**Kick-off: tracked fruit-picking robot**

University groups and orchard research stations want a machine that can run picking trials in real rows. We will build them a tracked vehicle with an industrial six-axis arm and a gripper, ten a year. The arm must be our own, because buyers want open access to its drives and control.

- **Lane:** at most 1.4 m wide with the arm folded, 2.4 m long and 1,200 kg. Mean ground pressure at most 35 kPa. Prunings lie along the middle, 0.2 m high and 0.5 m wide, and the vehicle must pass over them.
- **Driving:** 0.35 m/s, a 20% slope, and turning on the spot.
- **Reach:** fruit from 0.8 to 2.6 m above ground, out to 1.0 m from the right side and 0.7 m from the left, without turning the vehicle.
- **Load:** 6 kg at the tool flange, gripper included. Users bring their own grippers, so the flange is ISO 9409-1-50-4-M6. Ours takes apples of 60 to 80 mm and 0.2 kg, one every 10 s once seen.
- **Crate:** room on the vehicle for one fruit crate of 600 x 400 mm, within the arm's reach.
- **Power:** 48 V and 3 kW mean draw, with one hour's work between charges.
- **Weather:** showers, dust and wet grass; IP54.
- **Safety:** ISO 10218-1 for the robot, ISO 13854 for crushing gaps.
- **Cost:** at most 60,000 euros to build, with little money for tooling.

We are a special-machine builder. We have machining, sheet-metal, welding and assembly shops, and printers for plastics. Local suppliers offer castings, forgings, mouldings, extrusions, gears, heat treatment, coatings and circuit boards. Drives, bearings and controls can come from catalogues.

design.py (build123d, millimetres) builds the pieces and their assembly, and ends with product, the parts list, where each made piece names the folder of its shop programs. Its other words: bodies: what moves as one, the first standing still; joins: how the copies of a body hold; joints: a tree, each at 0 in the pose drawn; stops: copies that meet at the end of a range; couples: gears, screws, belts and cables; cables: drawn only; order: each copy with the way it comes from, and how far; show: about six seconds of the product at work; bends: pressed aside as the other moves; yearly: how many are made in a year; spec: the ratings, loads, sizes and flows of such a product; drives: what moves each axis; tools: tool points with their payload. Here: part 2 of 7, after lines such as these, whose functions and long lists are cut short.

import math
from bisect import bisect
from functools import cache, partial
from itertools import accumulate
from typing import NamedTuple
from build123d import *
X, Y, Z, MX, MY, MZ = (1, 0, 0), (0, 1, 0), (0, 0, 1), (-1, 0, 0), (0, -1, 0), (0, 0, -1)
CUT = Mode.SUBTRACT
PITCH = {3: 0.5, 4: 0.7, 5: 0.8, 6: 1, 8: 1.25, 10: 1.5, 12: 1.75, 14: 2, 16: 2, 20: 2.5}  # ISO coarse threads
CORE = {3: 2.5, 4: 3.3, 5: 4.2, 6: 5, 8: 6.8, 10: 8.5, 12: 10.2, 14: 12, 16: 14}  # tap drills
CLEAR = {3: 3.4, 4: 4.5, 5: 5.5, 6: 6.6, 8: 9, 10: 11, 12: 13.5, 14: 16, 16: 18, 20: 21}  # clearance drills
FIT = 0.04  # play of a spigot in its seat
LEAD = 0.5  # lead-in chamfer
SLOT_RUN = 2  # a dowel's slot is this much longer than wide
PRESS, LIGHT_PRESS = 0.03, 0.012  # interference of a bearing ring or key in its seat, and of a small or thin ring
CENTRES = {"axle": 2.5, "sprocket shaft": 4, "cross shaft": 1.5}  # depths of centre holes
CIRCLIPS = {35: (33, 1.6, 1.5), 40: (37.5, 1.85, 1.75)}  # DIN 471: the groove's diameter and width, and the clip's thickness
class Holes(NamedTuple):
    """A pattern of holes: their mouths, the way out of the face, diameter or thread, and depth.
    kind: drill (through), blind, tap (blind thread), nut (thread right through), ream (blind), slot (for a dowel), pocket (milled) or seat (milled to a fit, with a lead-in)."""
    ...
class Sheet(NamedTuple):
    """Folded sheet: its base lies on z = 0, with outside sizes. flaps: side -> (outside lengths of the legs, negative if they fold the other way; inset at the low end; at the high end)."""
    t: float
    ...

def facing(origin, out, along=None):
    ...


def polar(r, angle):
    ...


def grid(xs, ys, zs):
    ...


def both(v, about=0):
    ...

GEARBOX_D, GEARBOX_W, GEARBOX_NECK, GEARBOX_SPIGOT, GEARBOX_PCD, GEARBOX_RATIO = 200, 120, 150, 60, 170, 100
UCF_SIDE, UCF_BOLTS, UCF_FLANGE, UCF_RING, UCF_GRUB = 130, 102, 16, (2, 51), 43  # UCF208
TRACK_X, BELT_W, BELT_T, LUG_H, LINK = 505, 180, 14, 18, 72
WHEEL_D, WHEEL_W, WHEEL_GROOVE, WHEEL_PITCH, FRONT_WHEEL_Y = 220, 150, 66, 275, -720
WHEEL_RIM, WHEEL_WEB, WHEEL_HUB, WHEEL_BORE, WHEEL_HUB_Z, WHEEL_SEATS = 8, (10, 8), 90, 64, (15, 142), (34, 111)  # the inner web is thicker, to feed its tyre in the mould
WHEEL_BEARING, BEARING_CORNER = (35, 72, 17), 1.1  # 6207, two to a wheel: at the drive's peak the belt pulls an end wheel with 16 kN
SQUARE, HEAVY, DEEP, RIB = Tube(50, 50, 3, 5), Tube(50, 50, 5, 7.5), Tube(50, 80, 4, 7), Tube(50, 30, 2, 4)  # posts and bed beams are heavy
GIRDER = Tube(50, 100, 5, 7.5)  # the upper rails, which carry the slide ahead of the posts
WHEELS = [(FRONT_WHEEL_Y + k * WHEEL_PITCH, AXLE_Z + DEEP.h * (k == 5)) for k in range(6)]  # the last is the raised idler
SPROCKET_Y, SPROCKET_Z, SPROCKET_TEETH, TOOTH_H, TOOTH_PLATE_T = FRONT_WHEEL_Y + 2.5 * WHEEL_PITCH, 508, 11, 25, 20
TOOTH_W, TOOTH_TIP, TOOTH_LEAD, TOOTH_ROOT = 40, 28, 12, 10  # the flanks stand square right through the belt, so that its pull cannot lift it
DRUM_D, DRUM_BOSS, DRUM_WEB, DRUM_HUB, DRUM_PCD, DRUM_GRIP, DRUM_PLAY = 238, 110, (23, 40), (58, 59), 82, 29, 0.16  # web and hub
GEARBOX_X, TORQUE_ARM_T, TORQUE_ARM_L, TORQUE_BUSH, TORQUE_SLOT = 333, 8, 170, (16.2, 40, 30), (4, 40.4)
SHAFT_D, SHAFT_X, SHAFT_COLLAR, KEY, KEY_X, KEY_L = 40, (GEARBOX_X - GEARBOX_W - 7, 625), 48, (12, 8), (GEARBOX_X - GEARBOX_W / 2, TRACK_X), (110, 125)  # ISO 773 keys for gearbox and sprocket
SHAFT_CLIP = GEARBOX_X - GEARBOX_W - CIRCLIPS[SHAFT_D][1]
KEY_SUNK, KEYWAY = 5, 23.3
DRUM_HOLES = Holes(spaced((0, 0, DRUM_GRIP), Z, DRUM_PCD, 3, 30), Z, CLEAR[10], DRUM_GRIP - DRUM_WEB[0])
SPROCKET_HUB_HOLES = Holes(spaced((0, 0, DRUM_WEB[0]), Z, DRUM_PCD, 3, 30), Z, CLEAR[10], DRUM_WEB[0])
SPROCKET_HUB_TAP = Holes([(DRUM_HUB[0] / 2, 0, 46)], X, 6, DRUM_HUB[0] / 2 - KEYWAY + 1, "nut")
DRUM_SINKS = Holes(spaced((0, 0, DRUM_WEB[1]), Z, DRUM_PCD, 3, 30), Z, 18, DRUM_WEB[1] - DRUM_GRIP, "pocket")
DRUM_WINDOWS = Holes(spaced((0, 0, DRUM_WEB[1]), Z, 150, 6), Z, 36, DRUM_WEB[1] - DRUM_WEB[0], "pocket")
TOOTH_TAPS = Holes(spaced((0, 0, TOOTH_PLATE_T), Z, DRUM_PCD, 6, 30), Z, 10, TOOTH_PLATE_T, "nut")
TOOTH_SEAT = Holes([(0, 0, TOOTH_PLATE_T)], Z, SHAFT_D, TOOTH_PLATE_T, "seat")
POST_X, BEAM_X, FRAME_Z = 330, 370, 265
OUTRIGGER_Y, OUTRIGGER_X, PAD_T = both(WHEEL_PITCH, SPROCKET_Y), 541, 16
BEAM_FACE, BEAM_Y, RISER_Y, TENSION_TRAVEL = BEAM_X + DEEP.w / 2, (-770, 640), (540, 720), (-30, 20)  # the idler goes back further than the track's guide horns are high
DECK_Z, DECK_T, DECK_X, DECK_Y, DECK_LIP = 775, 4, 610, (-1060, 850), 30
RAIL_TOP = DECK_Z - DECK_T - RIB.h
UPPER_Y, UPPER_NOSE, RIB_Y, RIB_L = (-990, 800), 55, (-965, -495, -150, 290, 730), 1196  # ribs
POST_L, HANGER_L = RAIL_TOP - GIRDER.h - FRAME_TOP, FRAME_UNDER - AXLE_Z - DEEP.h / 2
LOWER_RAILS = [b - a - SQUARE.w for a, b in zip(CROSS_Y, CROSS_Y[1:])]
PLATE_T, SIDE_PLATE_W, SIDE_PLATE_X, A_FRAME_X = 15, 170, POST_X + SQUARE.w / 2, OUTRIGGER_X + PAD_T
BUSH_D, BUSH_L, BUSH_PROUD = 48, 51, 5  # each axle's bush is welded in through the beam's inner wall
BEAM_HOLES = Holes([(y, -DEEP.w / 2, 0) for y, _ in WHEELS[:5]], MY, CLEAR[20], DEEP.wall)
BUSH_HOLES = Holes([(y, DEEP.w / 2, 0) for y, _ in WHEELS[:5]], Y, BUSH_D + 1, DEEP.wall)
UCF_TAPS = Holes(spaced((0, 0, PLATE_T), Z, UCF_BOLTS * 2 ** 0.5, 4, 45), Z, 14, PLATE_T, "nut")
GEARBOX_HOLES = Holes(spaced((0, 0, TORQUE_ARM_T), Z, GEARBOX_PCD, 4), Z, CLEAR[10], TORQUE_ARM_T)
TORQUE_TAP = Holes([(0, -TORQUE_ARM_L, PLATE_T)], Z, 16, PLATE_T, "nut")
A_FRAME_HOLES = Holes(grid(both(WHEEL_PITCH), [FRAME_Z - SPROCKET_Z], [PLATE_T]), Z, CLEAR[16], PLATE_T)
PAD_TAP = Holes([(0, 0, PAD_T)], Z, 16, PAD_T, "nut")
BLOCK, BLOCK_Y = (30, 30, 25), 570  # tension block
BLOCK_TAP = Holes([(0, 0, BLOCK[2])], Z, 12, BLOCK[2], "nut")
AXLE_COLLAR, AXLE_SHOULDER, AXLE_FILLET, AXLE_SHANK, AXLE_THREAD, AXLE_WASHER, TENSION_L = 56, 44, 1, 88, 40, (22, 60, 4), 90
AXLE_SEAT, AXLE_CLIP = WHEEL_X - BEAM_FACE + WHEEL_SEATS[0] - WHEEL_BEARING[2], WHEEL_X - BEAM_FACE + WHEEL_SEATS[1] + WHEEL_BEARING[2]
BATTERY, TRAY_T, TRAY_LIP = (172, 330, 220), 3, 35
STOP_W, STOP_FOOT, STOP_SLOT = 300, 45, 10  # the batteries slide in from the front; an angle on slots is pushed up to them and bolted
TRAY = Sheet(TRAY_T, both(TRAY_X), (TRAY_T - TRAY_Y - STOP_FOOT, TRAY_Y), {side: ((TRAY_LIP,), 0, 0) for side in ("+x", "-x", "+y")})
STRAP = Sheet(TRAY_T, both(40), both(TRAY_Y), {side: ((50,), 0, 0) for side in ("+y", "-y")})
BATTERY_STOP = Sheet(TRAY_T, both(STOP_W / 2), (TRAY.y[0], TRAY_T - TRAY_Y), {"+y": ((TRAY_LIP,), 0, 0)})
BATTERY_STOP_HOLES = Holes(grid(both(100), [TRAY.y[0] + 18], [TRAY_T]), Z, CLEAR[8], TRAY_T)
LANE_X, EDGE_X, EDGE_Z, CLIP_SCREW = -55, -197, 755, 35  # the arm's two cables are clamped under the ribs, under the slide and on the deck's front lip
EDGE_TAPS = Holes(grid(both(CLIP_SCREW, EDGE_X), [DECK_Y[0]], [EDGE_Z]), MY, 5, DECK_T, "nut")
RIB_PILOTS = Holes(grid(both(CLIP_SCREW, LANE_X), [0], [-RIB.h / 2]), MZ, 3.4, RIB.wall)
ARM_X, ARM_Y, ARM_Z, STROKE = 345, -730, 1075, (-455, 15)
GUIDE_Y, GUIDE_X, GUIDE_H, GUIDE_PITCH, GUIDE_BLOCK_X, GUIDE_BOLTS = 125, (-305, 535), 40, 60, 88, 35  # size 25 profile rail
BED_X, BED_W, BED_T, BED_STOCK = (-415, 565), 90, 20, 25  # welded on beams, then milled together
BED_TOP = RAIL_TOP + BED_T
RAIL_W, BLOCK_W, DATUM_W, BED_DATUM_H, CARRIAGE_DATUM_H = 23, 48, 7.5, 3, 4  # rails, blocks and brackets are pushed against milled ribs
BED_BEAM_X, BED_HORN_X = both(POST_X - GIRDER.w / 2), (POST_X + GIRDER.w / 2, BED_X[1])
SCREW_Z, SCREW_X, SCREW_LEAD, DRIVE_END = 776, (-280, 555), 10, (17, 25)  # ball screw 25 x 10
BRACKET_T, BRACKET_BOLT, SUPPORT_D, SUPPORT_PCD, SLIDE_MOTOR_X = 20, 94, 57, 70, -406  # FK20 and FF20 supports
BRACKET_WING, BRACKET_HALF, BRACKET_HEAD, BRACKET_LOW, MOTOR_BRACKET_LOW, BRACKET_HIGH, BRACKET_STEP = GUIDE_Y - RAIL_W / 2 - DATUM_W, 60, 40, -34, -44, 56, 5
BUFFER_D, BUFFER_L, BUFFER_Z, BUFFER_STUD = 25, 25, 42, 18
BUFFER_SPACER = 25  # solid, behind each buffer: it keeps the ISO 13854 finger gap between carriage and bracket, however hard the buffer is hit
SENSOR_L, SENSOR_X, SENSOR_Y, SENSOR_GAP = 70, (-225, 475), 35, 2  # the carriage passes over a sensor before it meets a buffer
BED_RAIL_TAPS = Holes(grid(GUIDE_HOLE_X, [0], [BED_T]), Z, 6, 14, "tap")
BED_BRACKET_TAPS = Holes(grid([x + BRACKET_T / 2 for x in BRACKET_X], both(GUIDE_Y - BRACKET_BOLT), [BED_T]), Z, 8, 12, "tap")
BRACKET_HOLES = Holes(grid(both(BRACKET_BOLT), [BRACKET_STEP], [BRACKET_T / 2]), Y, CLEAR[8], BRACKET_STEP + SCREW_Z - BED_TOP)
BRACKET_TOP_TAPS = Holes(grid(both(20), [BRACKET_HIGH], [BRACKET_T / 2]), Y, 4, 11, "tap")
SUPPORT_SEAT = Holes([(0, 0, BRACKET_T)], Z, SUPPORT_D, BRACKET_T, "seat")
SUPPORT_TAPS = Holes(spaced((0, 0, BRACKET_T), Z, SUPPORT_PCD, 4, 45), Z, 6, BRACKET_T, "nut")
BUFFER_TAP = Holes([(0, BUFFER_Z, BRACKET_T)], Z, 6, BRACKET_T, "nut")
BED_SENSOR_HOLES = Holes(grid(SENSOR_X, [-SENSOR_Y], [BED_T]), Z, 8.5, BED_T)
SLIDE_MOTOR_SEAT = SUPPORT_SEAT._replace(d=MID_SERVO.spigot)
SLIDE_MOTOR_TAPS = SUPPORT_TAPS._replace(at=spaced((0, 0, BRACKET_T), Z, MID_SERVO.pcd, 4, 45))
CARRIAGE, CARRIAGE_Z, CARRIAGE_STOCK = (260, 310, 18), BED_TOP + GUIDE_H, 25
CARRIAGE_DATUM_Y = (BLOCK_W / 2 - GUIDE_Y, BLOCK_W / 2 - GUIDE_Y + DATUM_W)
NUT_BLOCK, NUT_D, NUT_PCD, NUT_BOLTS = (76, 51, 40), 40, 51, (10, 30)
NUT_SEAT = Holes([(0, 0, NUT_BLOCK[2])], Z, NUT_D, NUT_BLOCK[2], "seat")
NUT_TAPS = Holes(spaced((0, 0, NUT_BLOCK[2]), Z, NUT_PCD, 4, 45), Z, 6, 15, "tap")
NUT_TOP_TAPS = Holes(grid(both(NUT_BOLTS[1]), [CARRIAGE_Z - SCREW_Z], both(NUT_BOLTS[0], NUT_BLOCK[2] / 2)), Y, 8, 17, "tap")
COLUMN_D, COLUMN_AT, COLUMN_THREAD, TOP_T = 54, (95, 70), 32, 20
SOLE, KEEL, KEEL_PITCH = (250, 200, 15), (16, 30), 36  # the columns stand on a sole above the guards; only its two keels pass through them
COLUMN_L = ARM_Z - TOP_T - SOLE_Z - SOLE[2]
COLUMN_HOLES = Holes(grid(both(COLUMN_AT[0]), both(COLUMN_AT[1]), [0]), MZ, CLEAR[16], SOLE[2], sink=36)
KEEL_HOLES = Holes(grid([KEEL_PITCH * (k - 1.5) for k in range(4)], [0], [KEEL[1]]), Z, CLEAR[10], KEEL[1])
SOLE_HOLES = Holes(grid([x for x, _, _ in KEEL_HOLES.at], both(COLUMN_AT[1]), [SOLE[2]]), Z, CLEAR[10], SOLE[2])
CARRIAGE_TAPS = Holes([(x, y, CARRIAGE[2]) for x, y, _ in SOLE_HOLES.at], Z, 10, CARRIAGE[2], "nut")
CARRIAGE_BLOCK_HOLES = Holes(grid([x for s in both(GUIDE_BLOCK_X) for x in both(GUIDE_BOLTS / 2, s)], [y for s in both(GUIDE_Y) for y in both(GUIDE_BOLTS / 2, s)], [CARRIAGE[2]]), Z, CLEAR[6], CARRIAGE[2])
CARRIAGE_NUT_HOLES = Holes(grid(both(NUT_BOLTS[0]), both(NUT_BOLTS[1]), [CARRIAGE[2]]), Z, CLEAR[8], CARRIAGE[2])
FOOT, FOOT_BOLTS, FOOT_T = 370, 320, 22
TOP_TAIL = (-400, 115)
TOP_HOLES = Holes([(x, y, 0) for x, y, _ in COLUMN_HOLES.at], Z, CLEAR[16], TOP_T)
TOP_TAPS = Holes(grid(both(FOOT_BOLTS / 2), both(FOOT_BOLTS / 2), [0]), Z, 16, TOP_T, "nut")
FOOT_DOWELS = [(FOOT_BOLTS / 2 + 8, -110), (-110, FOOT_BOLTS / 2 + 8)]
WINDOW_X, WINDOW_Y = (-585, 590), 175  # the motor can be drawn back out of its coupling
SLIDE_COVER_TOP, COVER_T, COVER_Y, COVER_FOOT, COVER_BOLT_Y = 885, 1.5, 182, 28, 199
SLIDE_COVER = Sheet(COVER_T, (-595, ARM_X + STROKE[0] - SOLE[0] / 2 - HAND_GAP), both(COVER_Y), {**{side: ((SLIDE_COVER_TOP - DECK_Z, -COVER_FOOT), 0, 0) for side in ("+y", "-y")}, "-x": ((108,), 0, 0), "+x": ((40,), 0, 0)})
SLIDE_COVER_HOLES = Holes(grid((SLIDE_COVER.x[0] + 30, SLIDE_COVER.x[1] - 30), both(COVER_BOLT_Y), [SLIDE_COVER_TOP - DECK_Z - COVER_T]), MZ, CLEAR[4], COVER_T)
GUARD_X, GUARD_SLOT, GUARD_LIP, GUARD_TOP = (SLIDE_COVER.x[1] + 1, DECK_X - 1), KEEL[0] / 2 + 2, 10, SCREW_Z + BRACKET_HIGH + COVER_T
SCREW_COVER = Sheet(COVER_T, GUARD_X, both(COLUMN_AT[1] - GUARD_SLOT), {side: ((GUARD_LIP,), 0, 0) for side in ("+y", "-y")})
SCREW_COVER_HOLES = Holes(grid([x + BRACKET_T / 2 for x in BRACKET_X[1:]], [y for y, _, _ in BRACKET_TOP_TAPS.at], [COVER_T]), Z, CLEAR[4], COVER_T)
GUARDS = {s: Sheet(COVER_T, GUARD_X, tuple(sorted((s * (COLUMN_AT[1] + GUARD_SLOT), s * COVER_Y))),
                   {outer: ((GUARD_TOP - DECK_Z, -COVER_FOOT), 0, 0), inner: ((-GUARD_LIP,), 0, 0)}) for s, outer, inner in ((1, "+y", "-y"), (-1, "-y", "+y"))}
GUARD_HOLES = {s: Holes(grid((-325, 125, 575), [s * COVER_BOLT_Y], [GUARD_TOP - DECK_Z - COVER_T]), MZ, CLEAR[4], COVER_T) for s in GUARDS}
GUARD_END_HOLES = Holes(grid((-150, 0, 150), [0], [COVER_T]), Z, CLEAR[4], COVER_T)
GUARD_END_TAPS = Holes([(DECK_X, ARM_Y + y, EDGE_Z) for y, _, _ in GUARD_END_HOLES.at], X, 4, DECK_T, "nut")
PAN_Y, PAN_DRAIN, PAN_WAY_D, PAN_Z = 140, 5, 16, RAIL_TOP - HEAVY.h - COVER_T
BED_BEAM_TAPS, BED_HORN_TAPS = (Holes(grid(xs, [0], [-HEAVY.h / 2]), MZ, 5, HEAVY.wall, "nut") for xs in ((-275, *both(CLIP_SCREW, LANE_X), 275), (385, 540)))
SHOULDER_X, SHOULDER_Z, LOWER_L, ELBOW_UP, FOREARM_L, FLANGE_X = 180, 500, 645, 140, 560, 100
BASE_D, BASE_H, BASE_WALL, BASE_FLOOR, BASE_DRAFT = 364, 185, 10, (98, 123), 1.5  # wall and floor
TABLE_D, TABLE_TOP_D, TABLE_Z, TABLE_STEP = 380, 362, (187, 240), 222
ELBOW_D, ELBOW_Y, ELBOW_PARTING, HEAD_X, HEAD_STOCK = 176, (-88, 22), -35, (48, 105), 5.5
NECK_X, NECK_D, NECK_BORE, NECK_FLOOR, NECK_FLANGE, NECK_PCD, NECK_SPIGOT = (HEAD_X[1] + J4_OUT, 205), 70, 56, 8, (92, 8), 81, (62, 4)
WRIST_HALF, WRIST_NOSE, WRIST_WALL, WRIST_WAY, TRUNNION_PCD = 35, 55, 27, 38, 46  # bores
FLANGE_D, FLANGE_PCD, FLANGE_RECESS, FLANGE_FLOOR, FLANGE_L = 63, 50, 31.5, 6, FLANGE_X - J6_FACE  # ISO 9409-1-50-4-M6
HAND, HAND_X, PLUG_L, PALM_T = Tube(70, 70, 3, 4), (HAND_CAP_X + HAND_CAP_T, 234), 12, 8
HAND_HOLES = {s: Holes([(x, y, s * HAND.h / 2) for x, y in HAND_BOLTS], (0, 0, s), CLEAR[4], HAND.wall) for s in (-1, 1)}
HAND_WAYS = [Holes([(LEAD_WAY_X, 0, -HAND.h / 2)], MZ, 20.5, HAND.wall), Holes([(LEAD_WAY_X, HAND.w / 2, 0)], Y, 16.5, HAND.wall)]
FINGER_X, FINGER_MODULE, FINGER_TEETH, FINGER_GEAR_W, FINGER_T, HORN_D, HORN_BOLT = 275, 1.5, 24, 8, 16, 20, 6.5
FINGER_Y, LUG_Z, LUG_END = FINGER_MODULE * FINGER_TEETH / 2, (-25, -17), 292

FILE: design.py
HUB_L, HUB_RIM = LUG_Z[1] - LUG_Z[0] + 1.2, (26, 3)
HUB_TAPS = Holes(grid(both(HORN_BOLT), [0], [HUB_L]), Z, 3, HUB_L + HUB_RIM[1], "nut")
PALM_BORES = Holes(grid([FINGER_X], both(FINGER_Y), [LUG_Z[0]]), MZ, HORN_D, LUG_Z[1] - LUG_Z[0], "seat")
PALM_SERVO_HOLES = Holes(grid([249], both(11, -FINGER_Y), [LUG_Z[1]]), Z, CLEAR[3], LUG_Z[1] - LUG_Z[0])
HAND_BOARD, HAND_BOARD_BOLTS, SPACER_L = (56, 56), 23, 8
PALM_BOARD_TAPS = Holes(grid([HAND_X[1] - PLUG_L], both(HAND_BOARD_BOLTS), both(HAND_BOARD_BOLTS)), MX, 3, 8, "tap")
HAND_PLUGS = {"supply": (3, 14), "servo": (-5, 5), "camera": (0, -14)}
CAMERA, CAMERA_Z, CAMERA_BOLTS = (25, 90, 25), 55, 14
CAMERA_BRACKET = Sheet(3, (HAND_X[1] - 60, HAND_X[1] + 2), both(24), {"-x": ((30,), 0, 0)})  # far enough forward to clear the forearm at both ends of J5

# zero marks: at each joint's zero a drilled dot on one link lies in line with a dot on the next
MARK_D, LOWER_MARK_Z = 3, 130  # the lower arm's dots lie where its flank stands square to the drill
MARKS = {piece: [Holes([p], out, MARK_D, depth, "blind") for p, out, depth in dots] for piece, dots in {
    "base": [((BASE_D / 2 - 4, 0, BASE_H - 8), X, 3)], "turntable": [((TABLE_D / 2, 0, TABLE_Z[0] + 8), X, 2)],
    "turret": [((SHOULDER_X + 104, -82, SHOULDER_Z), MY, 5)], "lower arm": [((0, -98, LOWER_MARK_Z), MY, 4), ((LOWER_L, -80, LOWER_MARK_Z), MY, 4)],
    "elbow": [((0, -78, -ELBOW_D / 2), MZ, 4), ((HEAD_X[1] - 7, 0, 195), Z, 5)], "neck": [((0, NECK_D / 2, 4), Y, 2)],
    "forearm": [((FOREARM_L, 43, 45), Z, 4)], "wrist": [((0, 28, WRIST_HALF), Z, 2), ((40, 0, WRIST_HALF), Z, 2)], "flange": [((0, FLANGE_D / 2, 10), Y, 2)]}.items()}

# ---------------------------------------------------------------- cabinets
MOUNT_D, MOUNT_H, MOUNT_IN, SKIN, FLOOR_T, LAP, LID_LIP, FLOOR_LIP = 30, 30, 40, 1.5, 4, 20, 25, 30  # mounts, gauges and laps
FLOOR_Z = DECK_Z + MOUNT_H
SLIP = 0.75  # a side, between floor and walls and between walls and lid: room for the powder and for folding error


class Cabinet(NamedTuple):
    """Centre, outside sizes of the walls, and the cable opening in floor and deck."""
    x: float
    y: float
    w: float
    d: float
    h: float
    way: tuple


CONTROL = Cabinet(322, 625, 570, 440, 513, (-190, -30))
POWER = Cabinet(20, -245, 740, 360, 373, (160, 0))
CABLE_WAY, GASKET, GASKET_GAP = 90, (12, 6), 4
AMPLIFIER, RACK, SUPPLY, CONTACTOR, INVERTER, BREAKER = (60, 150, 190), (110, 150, 230), (50, 127, 124), (45, 70, 85), (420, 250, 190), (80, 130, 90)
SAFETY_RELAY, FUSE_BLOCK, CONTROL_FUSE, CHARGE_FUSE, RESISTOR, STANDBY = (45, 100, 115), (50, 60, 60), (36, 70, 65), (30, 70, 75), (60, 250, 30), (40, 125, 180)
CONTROL_GEAR = {"Servo amplifier": (AMPLIFIER, [(-200 + 67 * k, 112) for k in range(7)]), "Arm processor": (RACK, [(120, -105)]), "Power supply": (SUPPLY, [(30, -105)]),
                "Contactor": (CONTACTOR, [(-28, -145), (-28, -40)]), "Safety relay": (SAFETY_RELAY, [(210, -70)]), "Fuse block": (FUSE_BLOCK, [(-95, -35)]),
                "Standby battery": (STANDBY, [(-257, 88)])}
POWER_GEAR = {"Inverter": (INVERTER, [(-108, 0)]), "Servo amplifier": (AMPLIFIER, [(250, 0), (320, 0)]), "Control fuse": (CONTROL_FUSE, [(170, 110)]), "Charge fuse": (CHARGE_FUSE, [(128, 110)])}
HEAT_SINK, SINK_AT, SINK_SPACER = (190, 920, 6), (-205, 290), (5.3, 10, 35)  # it hangs in free air under the deck, with the braking resistors beneath it
RESISTOR_Y = (-300, 0, 300)  # right track, arm, left track
SINK_HOLES = Holes(grid(both(80), (*both(130), *both(350)), [HEAT_SINK[2]]), Z, CLEAR[5], HEAT_SINK[2])
EAR, EAR_T, EAR_BOLT = 14, 2, 8
STOP_BOARD, STOP_BOARD_AT, STOP_BOARD_BOLTS = (100, 80), (-110, -130), (45, 35)
FAN, FAN_BOLTS, BUTTON_D, VENT, VENT_WAY, VENT_BOLTS = (120, 38), 105, 22.3, (150, 16), 114, 135
INLETS = {CONTROL: [(0, 380)], POWER: [(y, 255) for y in both(85)]}  # fans behind filter vents in the left wall
OUTLETS = {CONTROL: [(x, 120) for x in both(130)], POWER: [(270, z) for z in (110, 266)]}  # filter vents in the back wall
ISOLATOR_AT, STOP_AT, RESET_AT, FRONT_STOP_AT, ARM_CABLE_D = (130, 230), (0, 420), (-80, 420), (120, 290), 18  # the front stop is in reach from the slide
PENDANT_GLAND, LEAD_GLAND = (200, 420), (-250, 290)  # in the back walls
RELEASE_AT, SELECTOR_AT = (-150, 420), (-220, 420)  # the brakes are released from behind the vehicle
BREAKER_AT, BREAKER_BOSS, BREAKER_BOLTS = (0, 240), 32, (60, 110)  # outside, where it is tested and reset
MASTER_AT, MASTER_BOSS, MASTER_BOLTS = (110, 250), 40, (56, 56)  # battery switch
CHARGE_AT, CHARGE_BODY, CHARGE_PROUD, CHARGE_BOLTS = (-110, 250), (55, 26, 50), 30, (74, 30)  # socket for a charger that stays in the shed
STUD_D, WALL_STUD, ARM_STUD = 5, (-40, 325), (-35, -1015)  # clinched earth studs, on patches left bare of paint
PC, PC_AT, RADIO, RADIO_AT = (190, 130, 110), (-185, -65), (70, 90, 85), (-330, -65)
PENDANT, PENDANT_AT = (300, 190, 46), (-30, -95)
PCB_T, STOP_PLUGS = 1.6, {**{name: (16 * k - 32, 28) for k, name in enumerate(("relay", "rear stop", "front stop", "pendant", "radio"))}, "selector": (16, -28), "heat": (-16, -28)}
# the leads through each floor, with their diameters: four thick ones in the middle of the seal, the others round them
MAINS_D, BATTERY_CABLE_D, LEAD_D, SEAL_RADII = 11, 13, (7, 4, 5), (14, 34)
LINKS = {"camera": 5, "control supply": 7, "torque off": 4, "fans": 4, "front stop": 4, "computer": 5, "network": 5, "radio": 5, "brake release": 4}
ENTRY = {POWER: {"mains": MAINS_D, "drives": MAINS_D, "minus": BATTERY_CABLE_D, "plus": BATTERY_CABLE_D, **{("right", k): d for k, d in enumerate(LEAD_D)}, **LINKS,
                 **{("left", k): d for k, d in enumerate(LEAD_D)}, "left resistor": 6, "right resistor": 6, "earth": 4, "inverter earth": 4},
         CONTROL: {"drives": MAINS_D, "arm power": ARM_CABLE_D, "mains": MAINS_D, "arm signal": ARM_CABLE_D, **{("slide", k): d for k, d in enumerate(LEAD_D)},
                   ("sensor", 0): 3, ("sensor", 1): 3, "arm resistor": 6, "heat": 4, "earth": 4, **LINKS}}
DECK = Sheet(DECK_T, both(DECK_X), DECK_Y, {side: ((DECK_LIP,), 0, 0) for side in ("+x", "-x", "+y", "-y")})


def mounts(cab):
    return grid(both(cab.w / 2 - MOUNT_IN), both(cab.d / 2 - MOUNT_IN), [0])


def lane(cab, name):
    """Where a lead passes the seal, from its middle."""
    k = list(ENTRY[cab]).index(name)
    return polar(SEAL_RADII[0], 45 + 90 * k) if k < 4 else polar(SEAL_RADII[1], 360 * (k - 4) / (len(ENTRY[cab]) - 4))


def floor_stud(cab):
    return cab.way[0], cab.way[1] - 95


def lid_stud(cab):
    return WALL_STUD[0], cab.d / 2 - 90


def ears(size, z=EAR_T):
    return Holes(grid([0], both(size[1] / 2 + EAR_BOLT), [z]), Z, CLEAR[4], z)


def floor_sheet(cab):
    return Sheet(FLOOR_T, both(cab.w / 2 - SKIN - SLIP), both(cab.d / 2 - SKIN - SLIP), {side: ((FLOOR_LIP,), LAP, LAP) for side in ("+y", "-y")})


def floor_taps(cab):
    units = [(x, y + s, FLOOR_T) for size, places in (CONTROL_GEAR if cab is CONTROL else POWER_GEAR).values() for x, y in places for _, s, _ in ears(size).at]
    board = grid(both(STOP_BOARD_BOLTS[0], STOP_BOARD_AT[0]), both(STOP_BOARD_BOLTS[1], STOP_BOARD_AT[1]), [FLOOR_T])
    lips = [Holes(grid(both(cab.w / 2 - 80), [s * floor_sheet(cab).y[1]], [20]), (0, s, 0), 4, FLOOR_T, "nut") for s in (-1, 1)]
    return [Holes(units, Z, 4, FLOOR_T, "nut"), *lips, *[Holes(board, Z, 3, FLOOR_T, "nut")] * (cab is CONTROL)]


def wall_sheet(cab):
    """The long wall is the base; the short wall folds from it and laps inside its twin."""
    return Sheet(SKIN, (-cab.w / 2 + 2 * SKIN, cab.w / 2), (0, cab.h - SKIN - GASKET_GAP), {"+x": ((cab.d - SKIN, LAP), 0, 0)})


def wall_holes(cab):
    return Holes(grid(both(cab.w / 2 - 80), [20], [0]), MZ, CLEAR[4], SKIN)


def lid_sheet(cab):
    return Sheet(SKIN, both(cab.w / 2 + SLIP + SKIN), both(cab.d / 2 + SLIP + SKIN), {side: ((LID_LIP,), 0, 0) for side in ("+x", "-x", "+y", "-y")})


def lid_holes(cab, s):
    return Holes(grid(both(cab.w / 2 - 80), [s * lid_sheet(cab).y[1]], [16]), (0, s, 0), 4.5, SKIN)


CLINCH, UNIT_STUD = (5.4, 0.9, 7.9, 2), (4, 10)  # M4 clinch nuts for the lids, and clinched studs for the units on them
DECK_MOUNT_HOLES = Holes([(cab.x + x, cab.y + y, DECK_Z) for cab in (CONTROL, POWER) for x, y, _ in mounts(cab)], Z, CLEAR[8], DECK_T)
DECK_STUD_HOLES = Holes([*[(cab.x + floor_stud(cab)[0], cab.y + floor_stud(cab)[1], DECK_Z) for cab in (CONTROL, POWER)], (*ARM_STUD, DECK_Z)], Z, STUD_D, DECK_T)
DECK_COVER_TAPS = Holes([(x, ARM_Y + y, DECK_Z) for holes in (SLIDE_COVER_HOLES, *GUARD_HOLES.values()) for x, y, _ in holes.at], Z, 4, DECK_T, "nut")
DECK_SINK_TAPS = Holes([(SINK_AT[0] + x, SINK_AT[1] + y, DECK_Z) for x, y, _ in SINK_HOLES.at], Z, 5, DECK_T, "nut")
RESISTOR_TAPS = Holes([(0, y + v, HEAT_SINK[2]) for y in RESISTOR_Y for _, v, _ in ears(RESISTOR).at], Z, 4, HEAT_SINK[2], "nut")


# ---------------------------------------------------------------- features
def block(xs, ys, zs, mode=Mode.ADD):
    with Locations((xs[0], ys[0], zs[0])):
        Box(xs[1] - xs[0], ys[1] - ys[0], zs[1] - zs[0], align=Align.MIN, mode=mode)


def disc(d, z0, z1, at=((0, 0),), plane=Plane.XY, mode=Mode.ADD):
    with Locations(*[plane.location * Pos(p[0], p[1], z0) for p in at]):
        Cylinder(d / 2, z1 - z0, align=(Align.CENTER, Align.CENTER, Align.MIN), mode=mode)


def dowel_slot(holes):
    with BuildSketch(facing(holes.at[0], holes.out, holes.along)) as sketch:
        SlotCenterToCenter(SLOT_RUN, holes.d + FIT)
    return sketch.sketch


def bore(*patterns):
    for holes in patterns:
        down = (Align.CENTER, Align.CENTER, Align.MAX)
        with Locations(*[facing(p, holes.out) for p in holes.at]):
            Cylinder(holes.d / 2, holes.depth, align=down, mode=CUT)
            if holes.kind == "tap":
                Cylinder(CORE[holes.d] / 2, holes.passage or holes.depth + 3 * PITCH[holes.d], align=down, mode=CUT)
            if holes.kind in ("ream", "slot"):
                Cylinder(holes.d / 2 - 0.1, holes.depth + 1, align=down, mode=CUT)
            if holes.kind == "seat":
                Cone(holes.d / 2, holes.d / 2 + LEAD, LEAD, align=down, mode=CUT)
            if holes.sink:
                Cone(holes.d / 2, holes.sink / 2, (holes.sink - holes.d) / 2, align=down, mode=CUT)
        if holes.kind == "slot":
            extrude(dowel_slot(holes), -holes.depth, mode=CUT)


def outline(points, plane=Plane.XY):
    """A polygon; a third number rounds that corner."""
    with BuildSketch(plane) as sketch:
        with BuildLine():
            Polyline(*[p[:2] for p in points], close=True)
        make_face()
        for x, y, r in [p for p in points if len(p) > 2]:
            fillet(sketch.vertices().sort_by_distance((x, y, 0))[0], r)
    return sketch.sketch


def eased(points):
    """Corners of a turned section; a third number chamfers that corner."""
    out = []
    for k, p in enumerate(points):
        for q in (points[k - 1], points[(k + 1) % len(points)]) if len(p) > 2 else [None]:
            f = p[2] / math.dist(p[:2], q[:2]) if q else 0
            out.append((p[0] + f * (q[0] - p[0]), p[1] + f * (q[1] - p[1])) if q else p)
    return out


def turned(points, plane=Plane.XY, mode=Mode.ADD):
    """Revolves a section of (radius, height) about the plane's normal."""
    revolve(outline(eased(points), Plane(plane.origin, x_dir=plane.x_dir, z_dir=-plane.y_dir)), Axis(plane.origin, plane.z_dir), mode=mode)


def sector(rs, zs, angles, centre=(0, 0), mode=Mode.ADD):
    """A part of a ring that lies square to z."""
    start = Plane((*centre, 0), x_dir=(*polar(1, angles[0]), 0), z_dir=(*polar(1, angles[0] - 90), 0))
    revolve(outline([(rs[0], zs[0]), (rs[1], zs[0]), (rs[1], zs[1]), (rs[0], zs[1])], start), Axis(start.origin, Z), angles[1] - angles[0], mode=mode)


def centre_hole(z, depth):
    """The 60 degree hole for the lathe's centre; depth is negative in an upper end."""
    turned([(0, z), (abs(depth) * math.tan(math.radians(30)), z), (0, z + depth)], mode=CUT)


def rounded_rect(xs, ys, r, plane=Plane.XY):
    return outline([(xs[0], ys[0], r), (xs[1], ys[0], r), (xs[1], ys[1], r), (xs[0], ys[1], r)], plane)


def ribbon(points, width, plane=Plane.XY):
    """A band with round ends along a bent line."""
    with BuildSketch(plane) as sketch:
        for a, b in zip(points, points[1:]):
            with Locations(((a[0] + b[0]) / 2, (a[1] + b[1]) / 2)):
                SlotCenterToCenter(math.dist(a, b), width, rotation=math.degrees(math.atan2(b[1] - a[1], b[0] - a[0])))
    return sketch.sketch


def flank(module, teeth, backlash):
    """Radius and half angle along an involute flank of 20 degrees, from root to tip."""
    pitch, involute = module * teeth / 2, lambda a: math.tan(a) - a
    base, root = pitch * math.cos(math.radians(20)), pitch - 1.25 * module
    half = (math.pi * module / 2 - backlash) / (2 * pitch) + involute(math.radians(20))
    radii = [root + (2.25 * module) * k / 6 for k in range(7)]
    return [(r, math.degrees(half - involute(math.acos(min(base / r, 1))))) for r in radii]


def toothed(module, teeth, backlash=0.1):
    """The outline of a spur gear, with a tooth on +x."""
    side, step = flank(module, teeth, backlash), 360 / teeth
    foot = [(side[0][0], side[0][1] + math.degrees(0.18 * module / side[0][0])), *side[1:]]
    with BuildSketch() as sketch:
        with BuildLine():
            for k in range(teeth):
                up, down = ([polar(r, k * step + s * a) for r, a in foot] for s in (-1, 1))
                Spline(*up)
                Line(up[-1], down[-1])
                Spline(*down)
                Line(down[0], polar(foot[0][0], (k + 1) * step - foot[0][1]))
        make_face()
    return sketch.sketch


SIDES = {"+x": X, "-x": MX, "+y": Y, "-y": MY}


def flat_base(sheet):
    """The part of the base that stays flat."""
    return [(lo + (sheet.r + sheet.t) * ("-" + n in sheet.flaps), hi - (sheet.r + sheet.t) * ("+" + n in sheet.flaps)) for n, (lo, hi) in (("x", sheet.x), ("y", sheet.y))]


def flap_run(sheet, side):
    """For each leg of a flap: where the middle of the sheet enters the bend, leaves it and ends, the heading before it, and the sense of the bend."""
    legs, at, heading, out = sheet.flaps[side][0], Vector(0, sheet.t / 2), 0, []
    for k, leg in enumerate(legs):
        sense, r = math.copysign(1, leg), sheet.r + sheet.t / 2
        after = at + Vector(polar(r, heading)) + Vector(polar(r, heading + 90 * sense))
        end = after + Vector(polar(abs(leg) - (sheet.r + sheet.t) * (1 + (k < len(legs) - 1)), heading + 90 * sense))
        out.append((at, after, end, heading, sense))
        at, heading = end, heading + 90 * sense
    return out


def flap_plane(sheet, side):
    """The plane of a flap's section at its low end, and the flap's width along +x or +y."""
    base, (_, low, high), across = flat_base(sheet), sheet.flaps[side], side[1] == "x"
    edge, span = base[not across][side[0] == "+"], base[across]
    origin = (edge, span[0] + low, 0) if across else (span[0] + low, edge, 0)
    return Plane(origin, x_dir=SIDES[side], z_dir=Vector(SIDES[side]).cross(Vector(Z))), span[1] - span[0] - low - high


def flap_section(sheet, side):
    with BuildSketch(flap_plane(sheet, side)[0]) as sketch:
        with BuildLine():
            ends = []
            for s in both(sheet.t / 2):
                for start, after, end, heading, sense in flap_run(sheet, side):
                    a, b = Vector(polar(s, heading + 90)), Vector(polar(s, heading + 90 + 90 * sense))
                    TangentArc(start + a, after + b, tangent=Vector(polar(1, heading)))
                    Line(after + b, end + b)
                ends.append(end + b)
            Line(*ends)
            Line((0, 0), (0, sheet.t))
        make_face()
    return sketch.sketch


def folded(sheet):
    block(*flat_base(sheet), (0, sheet.t))
    for side in sheet.flaps:
        extrude(flap_section(sheet, side), flap_plane(sheet, side)[1], dir=Y if side[1] == "x" else X)


def section(x, y0, y1, z0, z1, n, mid, slope, side):
    """The outline across X at x: y0 to y1 wide at height mid, z0 to z1 high. n: 2 an ellipse, 3 full, 6 nearly square; (above, below) if they differ. Both halves lean in from mid by slope, the draft."""
    y, half, edges = (y0 + y1) / 2, (y1 - y0) / 2, []
    for high, power in zip((z1 - mid, z0 - mid), n if isinstance(n, tuple) else (n, n)):
        if abs(high) < 1e-6:
            edges.append(Edge.make_line((x, y1, mid), (x, y0, mid)))
            continue
        lean = min(slope * abs(high), 0.6 * half)
        turns = [k * math.pi / 400 for k in range(401)]
        rise = [abs(math.sin(t)) ** (2 / power) if 0 < k < 400 else 0 for k, t in enumerate(turns)]
        fine = [Vector(x, y + (half - lean * r) * math.copysign(abs(math.cos(t)) ** (2 / power), math.cos(t)), mid + high * r) for t, r in zip(turns, rise)]
        run = [0, *accumulate((b - a).length for a, b in zip(fine, fine[1:]))]
        spots = [(bisect(run, s := run[-1] * k / 12) - 1, s) for k in range(1, 12)]
        points = [fine[0], *(fine[i] + (fine[i + 1] - fine[i]) * ((s - run[i]) / (run[i + 1] - run[i])) for i, s in spots), fine[-1]]
        ways = [Vector(0, -lean, way * high).normalized() * (run[-1] / 12) for way in (1, -1)]
        edges.append(Edge.make_spline(points, ways, parameters=list(range(13)), scale=False))
    return Wire([edges[side < 0], Edge.make_line((x, y0, mid), (x, y1, mid))] if side else edges)


def rounded(s, depth, how):
    """Rows that close the end s over depth: a "dome", a barrel about "y" or "z" (which narrows at its tip, for draft), or "flat" with an edge of that radius."""
    x, y0, y1, z0, z1, n, mid = s
    y, out = (y0 + y1) / 2, []
    for f in (0.12, 0.2, 0.3, 0.4, 0.5, 0.6, 0.7, 0.8, 0.87, 0.93, 0.97, 0.99, 1):
        fy, fz = {"dome": (f, f), "y": (1, f), "z": (f, 1 - (1 - f) ** 4 * 1.3), "flat": (1, 1)}[how]
        edge = abs(depth) * (1 - f) * (how == "flat")
        out.append((x + depth * (1 - math.sqrt(1 - f * f)), y + (y0 - y) * fy + edge, y + (y1 - y) * fy - edge, mid + (z0 - mid) * fz + edge, mid + (z1 - mid) * fz - edge, n, mid))
    return out


def even(rows):
    """Rows at even steps, on curves that pass through the given ones and never overshoot them: a loft through uneven sections bulges."""
    flat = [(*r[:5], *(r[5] if isinstance(r[5], tuple) else (r[5], r[5])), r[6]) for r in rows]
    steps = [math.hypot(b[0] - a[0], max(abs(v - u) for u, v in zip(a[1:5], b[1:5]))) for a, b in zip(flat, flat[1:])]
    rates = [[(v - u) / h for u, v in zip(a, b)] for a, b, h in zip(flat, flat[1:], steps)]
    slopes = [rates[0], *([2 * p * q / (p + q) if p * q > 0 else 0 for p, q in zip(a, b)] for a, b in zip(rates, rates[1:])), rates[-1]]
    out, count = [], min(max(round(sum(steps) / 15), 20), 40)
    for i in range(count):
        s, k = i * sum(steps) / (count - 1), 0
        while k < len(steps) - 1 and s > steps[k]:
            s, k = s - steps[k], k + 1
        t, h = s / steps[k], steps[k]
        r = [(1 + 2 * t) * (1 - t) ** 2 * a + t * (1 - t) ** 2 * h * p + t * t * (3 - 2 * t) * b + t * t * (t - 1) * h * q for a, b, p, q in zip(flat[k], flat[k + 1], slopes[k], slopes[k + 1])]
        out.append((*r[:5], (r[5], r[6]), r[7]))
    return out


def laid(rows, wall, start, end, past):
    rows = [(*r[:5], r[5] if len(r) > 5 else 2.5, r[6] if len(r) > 6 else (r[3] + r[4]) / 2) for r in rows]
    if wall:
        slope = lambda k, i: (rows[min(k + 1, len(rows) - 1)][i] - rows[max(k - 1, 0)][i]) / (rows[min(k + 1, len(rows) - 1)][0] - rows[max(k - 1, 0)][0])
        rows = [(r[0], *(r[i] + wall * math.hypot(1, slope(k, i)) * (1 if i % 2 else -1) for i in range(1, 5)), *r[5:]) for k, r in enumerate(rows)]
    for way, how in ((1, start), (-1, end)):
        first, rest = (rows[0], rows[1:]) if way > 0 else (rows[-1], rows[-2::-1])
        first = (first[0] + way * (wall if how else -past * bool(wall)), *first[1:])
        rows = ((rounded(first, way * max(how[0] - wall, 1), how[1]) if how else [first]) + rest)[::way]
    return even(rows)

def body(rows, wall=0.0, start=None, end=None, side=0, past=1.0, draft=1.5, at=Plane.XY):
    """A smooth solid along X through rows (x, y0, y1, z0, z1, n, mid); n and mid may be left off; mid = z0 (a flat bottom) is for solid bodies with square or dome ends only.
    start, end: (depth, "dome", "y", "z" or "flat") closes that end inside the first or last x, round or with an edge radius, and the next row lies further in than depth; None cuts it square and leaves it open.
    With wall: the room inside, which runs past an open end. side: 1 or -1 gives only what lies above or below mid; a room then reaches 1 past it, so that a half shell is the one less the other. at: where X, Y and Z lie."""
    rows = [(*r[:6], r[6] - side * bool(wall)) for r in laid(rows, wall, start, end, past)]
    near = [(rows[max(k - 1, 0)], rows[min(k + 1, len(rows) - 1)]) for k in range(len(rows))]
    steep = [min(math.hypot(1, max(abs(b[1] - a[1]), abs(b[2] - a[2])) / (b[0] - a[0])), 4) for a, b in near]
    return Solid.make_loft([at * section(*r, math.tan(math.radians(draft)) * s, side) for r, s in zip(rows, steep)])


UPRIGHT = Plane((0, 0, 0), x_dir=Z, z_dir=Y)  # rows that climb along z and part across y


# ---------------------------------------------------------------- frame
def tube(section, xs, *holes):
    with BuildPart() as part:
        with BuildSketch(Plane.YZ.offset(xs[0])):
            RectangleRounded(section.w, section.h, section.r)
            RectangleRounded(section.w - 2 * section.wall, section.h - 2 * section.wall, section.r - section.wall, mode=CUT)
        extrude(amount=xs[1] - xs[0])
        bore(*holes)
    return part.part


def vent(x, section=SQUARE):
    """Lets the air out of a tube that is welded shut."""
    return Holes([(x, 0, -section.h / 2)], MZ, 5, section.wall)


TUBES = {"cross_bar": (SQUARE, both(BEAM_FACE)), "outrigger": (SQUARE, both(OUTRIGGER_X), vent(0)), "post": (HEAVY, (0, POST_L), vent(40, HEAVY)), "hanger": (SQUARE, (0, HANGER_L), vent(HANGER_L / 2)),
         **{f"{name}_rail": (SQUARE, (0, length), vent(length / 2)) for name, length in zip(("front", "middle", "rear"), LOWER_RAILS)},
         "upper_rail": (GIRDER, UPPER_Y), "track_beam": (DEEP, BEAM_Y, BEAM_HOLES, BUSH_HOLES), "deck_rib": (RIB, both(RIB_L / 2), RIB_PILOTS),
         "bed_beam": (HEAVY, BED_BEAM_X, BED_BEAM_TAPS), "bed_horn": (HEAVY, BED_HORN_X, BED_HORN_TAPS),
         "hand_tube": (HAND, HAND_X, *HAND_HOLES.values(), *HAND_WAYS)}


def make_cross_bar():
    return tube(*TUBES["cross_bar"])


def make_outrigger():
    return tube(*TUBES["outrigger"])


def make_post():
    return tube(*TUBES["post"])


def make_hanger():
    return tube(*TUBES["hanger"])


def make_front_rail():
    return tube(*TUBES["front_rail"])


def make_middle_rail():
    return tube(*TUBES["middle_rail"])


def make_rear_rail():
    return tube(*TUBES["rear_rail"])


def make_upper_rail():
    nose = GIRDER.h * math.tan(math.radians(UPPER_NOSE))
    with BuildPart() as part:
        add(tube(*TUBES["upper_rail"]))
        extrude(outline([(UPPER_Y[0], GIRDER.h / 2), (UPPER_Y[0], -GIRDER.h / 2), (UPPER_Y[0] + nose, -GIRDER.h / 2)], Plane.XZ), GIRDER.w, both=True, mode=CUT)
    return part.part


def make_bed_beam():
    return tube(*TUBES["bed_beam"])


def make_bed_horn():
    return tube(*TUBES["bed_horn"])


def make_track_beam():
    return tube(*TUBES["track_beam"])


def make_deck_rib():
    return tube(*TUBES["deck_rib"])


BUSH = [(CLEAR[20] / 2, 0), (BUSH_D / 2, 0, 1), (BUSH_D / 2, BUSH_L, LEAD), (CLEAR[20] / 2, BUSH_L)]


def make_axle_sleeve():
    with BuildPart() as part:
        turned(BUSH)
    return part.part


def make_idler_carrier():
    with BuildPart() as part:
        block(RISER_Y, both(DEEP.w / 2), both(DEEP.h / 2))
        with BuildSketch(Plane.XZ):  # the idler's axle slides here
            with Locations((WHEELS[5][0] + sum(TENSION_TRAVEL) / 2, 0)):
                SlotCenterToCenter(TENSION_TRAVEL[1] - TENSION_TRAVEL[0], CLEAR[20])
        extrude(amount=DEEP.w, both=True, mode=CUT)
    return part.part


def make_tension_block():
    with BuildPart() as part:
        block(both(BLOCK[0] / 2), both(BLOCK[1] / 2), (0, BLOCK[2]))
        bore(BLOCK_TAP)
    return part.part


def make_outrigger_pad():
    with BuildPart() as part:
        block(both(SQUARE.w / 2), both(SQUARE.h / 2), (0, PAD_T))
        bore(PAD_TAP)
    return part.part


def make_side_plate():
    low, high = FRAME_Z - SPROCKET_Z - 10, RAIL_TOP - SPROCKET_Z - 30
    with BuildPart() as part:
        extrude(rounded_rect(both(SIDE_PLATE_W / 2), (low, high), 10), PLATE_T)
        disc(SHAFT_D + 20, 0, PLATE_T, mode=CUT)
        bore(UCF_TAPS, TORQUE_TAP)
    return part.part


def make_torque_arm():
    """Its slot holds the gearbox against turning, and leaves it free in every other way."""
    r = GEARBOX_PCD / 2
    right = [(r + 23, 7, 20), (30, -TORQUE_ARM_L - 36, 28)]
    with BuildPart() as part:
        extrude(outline([(0, r + 30, 20), *right, *[(-x, y, corner) for x, y, corner in right[::-1]]]), TORQUE_ARM_T, dir=Z)
        with BuildSketch():
            Circle(GEARBOX_SPIGOT / 2 + 0.15)
            with Locations((0, -TORQUE_ARM_L)):
                SlotCenterToCenter(*TORQUE_SLOT, rotation=90)
        extrude(amount=TORQUE_ARM_T, mode=CUT)
        bore(GEARBOX_HOLES)
    return part.part


def broken_plate(blank, *holes):
    """A thick laser-cut plate, with its cut edges broken on both faces."""
    with BuildPart() as part:
        add(blank)
        chamfer(part.faces().filter_by(Axis.Z).edges(), LEAD)
        bore(*holes)
    return part.part


def a_frame_blank():
    foot, head = FRAME_Z - SPROCKET_Z, UCF_SIDE / 2 + 5
    right = [(head, head, 15), (head + 8, -20, 30), (WHEEL_PITCH + 25, foot + 15, 15), (WHEEL_PITCH + 25, foot - 25, 10), (WHEEL_PITCH - 30, foot - 25, 10), (WHEEL_PITCH - 55, foot + 10, 20)]
    light = [(25, -85, 8), (85, -85, 8), (205, foot + 40, 8), (150, foot + 40, 8)]
    with BuildPart() as part:
        extrude(outline(right + [(-x, y, r) for x, y, r in right[::-1]]), PLATE_T, dir=Z)
        for window in (light, [(-x, y, r) for x, y, r in light], [(0, -100, 8), (110, foot + 40, 8), (-110, foot + 40, 8)]):
            extrude(outline(window), PLATE_T, dir=Z, mode=CUT)
        disc(DRUM_HUB[0] + 8, 0, PLATE_T, mode=CUT)
        bore(A_FRAME_HOLES)
    return part.part


def make_a_frame():
    return broken_plate(a_frame_blank(), UCF_TAPS)


def face_down(holes):
    """A pattern on the deck, in the coordinates of the deck, which is folded upside down."""
    return holes._replace(at=[(-x, y, DECK_Z - z) for x, y, z in holes.at], out=(-holes.out[0], holes.out[1], -holes.out[2]))


DECK_DRILLED = [face_down(holes) for holes in (DECK_STUD_HOLES, DECK_COVER_TAPS, DECK_SINK_TAPS, EDGE_TAPS, GUARD_END_TAPS)]


def make_deck():
    with BuildPart() as part:
        folded(DECK)
        extrude(rounded_rect((-WINDOW_X[1], -WINDOW_X[0]), both(WINDOW_Y, ARM_Y), 8), DECK_T, mode=CUT)
        disc(CABLE_WAY, 0, DECK_T, [(-cab.x - cab.way[0], cab.y + cab.way[1]) for cab in (CONTROL, POWER)], mode=CUT)
        bore(face_down(DECK_MOUNT_HOLES), *DECK_DRILLED)
    return part.part


def make_heat_sink():
    with BuildPart() as part:
        extrude(rounded_rect(both(HEAT_SINK[0] / 2), both(HEAT_SINK[1] / 2), 10), HEAT_SINK[2])
        bore(SINK_HOLES, RESISTOR_TAPS)
    return part.part


def make_battery_tray():
    with BuildPart() as part:
        folded(TRAY)
        disc(CLEAR[8], 0, TRAY.t, mode=CUT)
        bore(BATTERY_STOP_HOLES)
    return part.part


def make_battery_stop():
    with BuildPart() as part:
        folded(BATTERY_STOP)
        with BuildSketch():
            with Locations(*[p[:2] for p in BATTERY_STOP_HOLES.at]):
                SlotCenterToCenter(STOP_SLOT, BATTERY_STOP_HOLES.d, rotation=90)
        extrude(amount=TRAY_T, mode=CUT)
    return part.part


def make_battery_strap():
    with BuildPart() as part:
        folded(STRAP)
        disc(CLEAR[8], 0, STRAP.t, mode=CUT)
    return part.part


# ---------------------------------------------------------------- running gear
def wheel_section(stock=0):
    """Twin tyres on a hub; the dishes stay as cast."""
    r, hub, (a, b), lean = WHEEL_D / 2, WHEEL_HUB / 2, both(WHEEL_GROOVE / 2, WHEEL_W / 2), 1.5
    return [(WHEEL_BORE / 2 - stock * 1.5, WHEEL_HUB_Z[0] - stock), (hub - lean, WHEEL_HUB_Z[0] - stock), (hub, a - WHEEL_WEB[0], 4), (r - WHEEL_RIM - lean, a - WHEEL_WEB[0], 4), (r - WHEEL_RIM, -stock), (r + stock, -stock),
            (r + stock, a), (hub, a, 4), (hub, b, 4), (r + stock, b), (r + stock, WHEEL_W + stock), (r - WHEEL_RIM, WHEEL_W + stock), (r - WHEEL_RIM - lean, b + WHEEL_WEB[1], 4), (hub, b + WHEEL_WEB[1], 4),
            (hub - lean, WHEEL_HUB_Z[1] + stock), (WHEEL_BORE / 2 - stock * 1.5, WHEEL_HUB_Z[1] + stock)]


def make_wheel():
    seat = (WHEEL_BEARING[1] - PRESS) / 2
    with BuildPart() as part:
        revolve(outline(wheel_section(), Plane.XZ), Axis.Z)
        for mouth, floor in zip(WHEEL_HUB_Z, WHEEL_SEATS):
            turned([(0, mouth), (seat + LEAD, mouth), (seat, mouth + math.copysign(LEAD, floor - mouth)), (seat, floor), (0, floor)], mode=CUT)
    return part.part


AXLE = [(0, -AXLE_SHANK), (10, -AXLE_SHANK, 1.5), (10, 0), (AXLE_COLLAR / 2, 0, LEAD), (AXLE_COLLAR / 2, BLOCK[0]), (AXLE_SHOULDER / 2, AXLE_SEAT - 8), (AXLE_SHOULDER / 2, AXLE_SEAT),
        (WHEEL_BEARING[0] / 2, AXLE_SEAT), (WHEEL_BEARING[0] / 2, AXLE_CLIP + 6, 1), (0, AXLE_CLIP + 6)]


def clip_groove(d, z):
    """For a circlip on a shaft of d, from z up."""
    root, width, _ = CIRCLIPS[d]
    turned([(root / 2, z), (d, z), (d, z + width), (root / 2, z + width)], mode=CUT)


def make_stub_axle():
    with BuildPart() as part:
        turned(AXLE)
        fillet(part.edges().filter_by(GeomType.CIRCLE).filter_by_position(Axis.Z, *both(0.1, AXLE_SEAT)).sort_by(SortBy.RADIUS)[0], AXLE_FILLET)
        centre_hole(AXLE[-1][1], -CENTRES["axle"])
        clip_groove(WHEEL_BEARING[0], AXLE_CLIP)
    return part.part


COLLAR_X = (SIDE_PLATE_X + PLATE_T + UCF_RING[1], TRACK_X - TOOTH_PLATE_T / 2 - DRUM_HUB[1])
SHAFT = [(0, SHAFT_X[0]), (SHAFT_D / 2, SHAFT_X[0], 1), (SHAFT_D / 2, COLLAR_X[0]), (SHAFT_COLLAR / 2, COLLAR_X[0], LEAD), (SHAFT_COLLAR / 2, COLLAR_X[1], LEAD),
         (SHAFT_D / 2 - FIT / 2, COLLAR_X[1]), (SHAFT_D / 2 - FIT / 2, SHAFT_X[1], 1), (0, SHAFT_X[1])]


def make_sprocket_shaft():
    with BuildPart() as part:
        turned(SHAFT)
        for x, way in zip(SHAFT_X, (1, -1)):
            centre_hole(x, way * CENTRES["sprocket shaft"])
        clip_groove(SHAFT_D, SHAFT_CLIP)
        with BuildSketch(Plane.YZ.offset(SHAFT_D / 2 - KEY_SUNK)):
            for x, length in zip(KEY_X, KEY_L):
                with Locations((0, x)):
                    SlotOverall(length, KEY[0] - PRESS, rotation=90)
        extrude(amount=KEY[1], mode=CUT)
    return part.part


SLEEVE_L = SIDE_PLATE_X + PLATE_T + UCF_RING[0] - GEARBOX_X
GEARBOX_SLEEVE = [(SHAFT_D / 2 + 0.1, 0, LEAD), (SHAFT_COLLAR / 2, 0, LEAD), (SHAFT_COLLAR / 2, SLEEVE_L, LEAD), (SHAFT_D / 2 + 0.1, SLEEVE_L, LEAD)]


def make_gearbox_sleeve():
    with BuildPart() as part:
        turned(GEARBOX_SLEEVE)
    return part.part


SPROCKET_HUB = [(SHAFT_D / 2, 0, LEAD), (DRUM_BOSS / 2, 0, LEAD), (DRUM_BOSS / 2, DRUM_WEB[0], LEAD), ((DRUM_HUB[0] - DRUM_PLAY) / 2, DRUM_WEB[0]), ((DRUM_HUB[0] - DRUM_PLAY) / 2, DRUM_HUB[1], 3), (SHAFT_D / 2, DRUM_HUB[1], LEAD)]
DRUM = [(DRUM_HUB[0] / 2, DRUM_WEB[0], LEAD), (DRUM_D / 2, DRUM_WEB[0], 1), (DRUM_D / 2, DRUM_WEB[1], 1), (DRUM_HUB[0] / 2, DRUM_WEB[1], LEAD)]


def make_sprocket_hub():
    with BuildPart() as part:
        turned(SPROCKET_HUB)
        block((0, KEYWAY), both(KEY[0] / 2), (0, DRUM_HUB[1]), CUT)
        bore(SPROCKET_HUB_HOLES, SPROCKET_HUB_TAP)
    return part.part


def make_sprocket_drum():
    with BuildPart() as part:
        turned(DRUM)
        bore(DRUM_SINKS, DRUM_HOLES, DRUM_WINDOWS)
    return part.part


def sprocket_blank():
    tip, root = DRUM_D / 2 + TOOTH_H, DRUM_D / 2 - TOOTH_ROOT
    side = [(root, TOOTH_W / 2, 6), (tip - TOOTH_LEAD, TOOTH_W / 2, 10), (tip, TOOTH_TIP / 2, 4)]
    tooth = [(x, -y, r) for x, y, r in side] + side[::-1]
    with BuildPart() as part:
        extrude(outline([(*polar(math.hypot(x, y), math.degrees(math.atan2(y, x)) + 360 * k / SPROCKET_TEETH), r) for k in range(SPROCKET_TEETH) for x, y, r in tooth]), TOOTH_PLATE_T)
        bore(TOOTH_SEAT, TOOTH_TAPS, DRUM_WINDOWS._replace(at=[(x, y, TOOTH_PLATE_T) for x, y, _ in DRUM_WINDOWS.at], depth=TOOTH_PLATE_T))
    return part.part


def make_sprocket_plate():
    with BuildPart() as part:
        add(sprocket_blank())
        block((0, KEYWAY), both(KEY[0] / 2), (0, TOOTH_PLATE_T), CUT)
    return part.part


# ---------------------------------------------------------------- slide and pedestal
BED_DATUM_Y = (-RAIL_W / 2 - DATUM_W, -RAIL_W / 2)


def make_rail_bed():
    with BuildPart() as part:
        block(BED_X, both(BED_W / 2), (0, BED_T))
        block(BED_X, BED_DATUM_Y, (BED_T, BED_T + BED_DATUM_H))
        bore(BED_RAIL_TAPS, BED_BRACKET_TAPS, BED_SENSOR_HOLES)
    return part.part


def bracket(low, head):
    """Its wings lie on both beds, and the end of one against the rear bed's rib."""
    right = [(BRACKET_HALF, low, 8), (BRACKET_HALF, BED_TOP - SCREW_Z, 6), (BRACKET_WING, BED_TOP - SCREW_Z), (BRACKET_WING, BRACKET_STEP, 3), (head, BRACKET_STEP, 8), (head, BRACKET_HIGH, 8)]
    return outline(right + [(-p[0], *p[1:]) for p in right[::-1]])


def make_screw_bracket():
    with BuildPart() as part:
        extrude(bracket(BRACKET_LOW, BRACKET_HEAD), BRACKET_T)
        bore(SUPPORT_SEAT, SUPPORT_TAPS, BUFFER_TAP, BRACKET_HOLES, BRACKET_TOP_TAPS)
    return part.part


def make_motor_bracket():
    with BuildPart() as part:
        extrude(bracket(MOTOR_BRACKET_LOW, BRACKET_HALF), BRACKET_T)
        bore(SLIDE_MOTOR_SEAT, SLIDE_MOTOR_TAPS, BRACKET_HOLES)
    return part.part


NUT_BLOCK_Y = (CARRIAGE_Z - SCREW_Z - NUT_BLOCK[1], CARRIAGE_Z - SCREW_Z)


def make_nut_housing():
    with BuildPart() as part:
        block(both(NUT_BLOCK[0] / 2), NUT_BLOCK_Y, (0, NUT_BLOCK[2]))
        bore(NUT_SEAT, NUT_TAPS, NUT_TOP_TAPS)
    return part.part


BUFFER_SPACER_TAP = Holes([(0, 0, BUFFER_SPACER)], Z, 6, BUFFER_STUD + 1, "tap")


def make_buffer_spacer():
    """Its stud takes the buffer's place in the bracket, and the buffer screws into its other end."""
    with BuildPart() as part:
        turned([(0, -BUFFER_STUD), (3, -BUFFER_STUD, 0.6), (3, 0), (BUFFER_D / 2, 0, LEAD), (BUFFER_D / 2, BUFFER_SPACER, LEAD), (0, BUFFER_SPACER)])
        bore(BUFFER_SPACER_TAP)
    return part.part


def carriage_outline():
    return rounded_rect(both(CARRIAGE[0] / 2), both(CARRIAGE[1] / 2), 8)


def make_carriage():
    with BuildPart() as part:
        extrude(carriage_outline(), CARRIAGE[2])
        block(both(CARRIAGE[0] / 2), CARRIAGE_DATUM_Y, (-CARRIAGE_DATUM_H, 0))
        bore(CARRIAGE_TAPS, CARRIAGE_BLOCK_HOLES, CARRIAGE_NUT_HOLES)
    return part.part


def make_keel():
    with BuildPart() as part:
        block(both(SOLE[0] / 2), both(KEEL[0] / 2), (0, KEEL[1]))
        bore(KEEL_HOLES)
    return part.part


def make_sole_plate():
    with BuildPart() as part:
        extrude(rounded_rect(both(SOLE[0] / 2), both(SOLE[1] / 2), SOLE[0] / 2 - COLUMN_AT[0]), SOLE[2])
        bore(COLUMN_HOLES, SOLE_HOLES)
    return part.part


COLUMN = [(0, 0), (COLUMN_D / 2, 0, 1), (COLUMN_D / 2, COLUMN_L, 1), (0, COLUMN_L)]
COLUMN_TAPS = [Holes([(0, 0, z)], out, 16, COLUMN_THREAD, "tap") for z, out in ((0, MZ), (COLUMN_L, Z))]


def make_column():
    with BuildPart() as part:
        turned(COLUMN)
        bore(*COLUMN_TAPS)
    return part.part


TOP_DOWELS = Holes([(x, y, 0) for x, y in FOOT_DOWELS], Z, 8, 10, "ream")


def top_plate_blank():
    half = FOOT / 2 + 5
    side = [(half, half, 20), (-half, half, 20), (-half - 30, TOP_TAIL[1], 20), (TOP_TAIL[0], TOP_TAIL[1], 20)]
    with BuildPart() as part:
        extrude(outline(side + [(x, -y, r) for x, y, r in side[::-1]]), TOP_T, dir=MZ)
        extrude(rounded_rect((-310, -150), both(70), 25), TOP_T, dir=MZ, mode=CUT)
        disc(130, -TOP_T, 0, mode=CUT)
    return part.part


def make_top_plate():
    return broken_plate(top_plate_blank(), TOP_HOLES, TOP_TAPS, TOP_DOWELS)


def cover(sheet, holes):
    with BuildPart() as part:
        folded(sheet)
        bore(holes)
    return part.part


def make_slide_cover():
    return cover(SLIDE_COVER, SLIDE_COVER_HOLES)


def make_screw_cover():
    return cover(SCREW_COVER, SCREW_COVER_HOLES)


def make_front_guard():
    return cover(GUARDS[1], GUARD_HOLES[1])


def make_rear_guard():
    return cover(GUARDS[-1], GUARD_HOLES[-1])


def make_guard_end():
    with BuildPart() as part:
        extrude(rounded_rect(both(COVER_Y), (DECK_Z - DECK_LIP - EDGE_Z, GUARD_TOP - EDGE_Z), 3), COVER_T)
        bore(GUARD_END_HOLES)
    return part.part


def pan_holes(taps):
    return Holes(grid([x for x, _, _ in taps.at], both(GUIDE_Y), [0]), MZ, CLEAR[5], COVER_T)


def pan(xs, taps, sensor_x):
    """Water drains at both its ends."""
    with BuildPart() as part:
        extrude(rounded_rect((xs[0] + PAN_DRAIN, xs[1] - PAN_DRAIN), both(PAN_Y), 6), COVER_T)
        disc(PAN_WAY_D, 0, COVER_T, [(sensor_x, GUIDE_Y - SENSOR_Y)], mode=CUT)
        bore(pan_holes(taps))
    return part.part


def make_slide_pan():
    return pan(BED_BEAM_X, BED_BEAM_TAPS, SENSOR_X[0])


def make_end_pan():
    return pan(BED_HORN_X, BED_HORN_TAPS, SENSOR_X[1])


# ---------------------------------------------------------------- arm
def lean(height):
    return height * math.tan(math.radians(BASE_DRAFT))
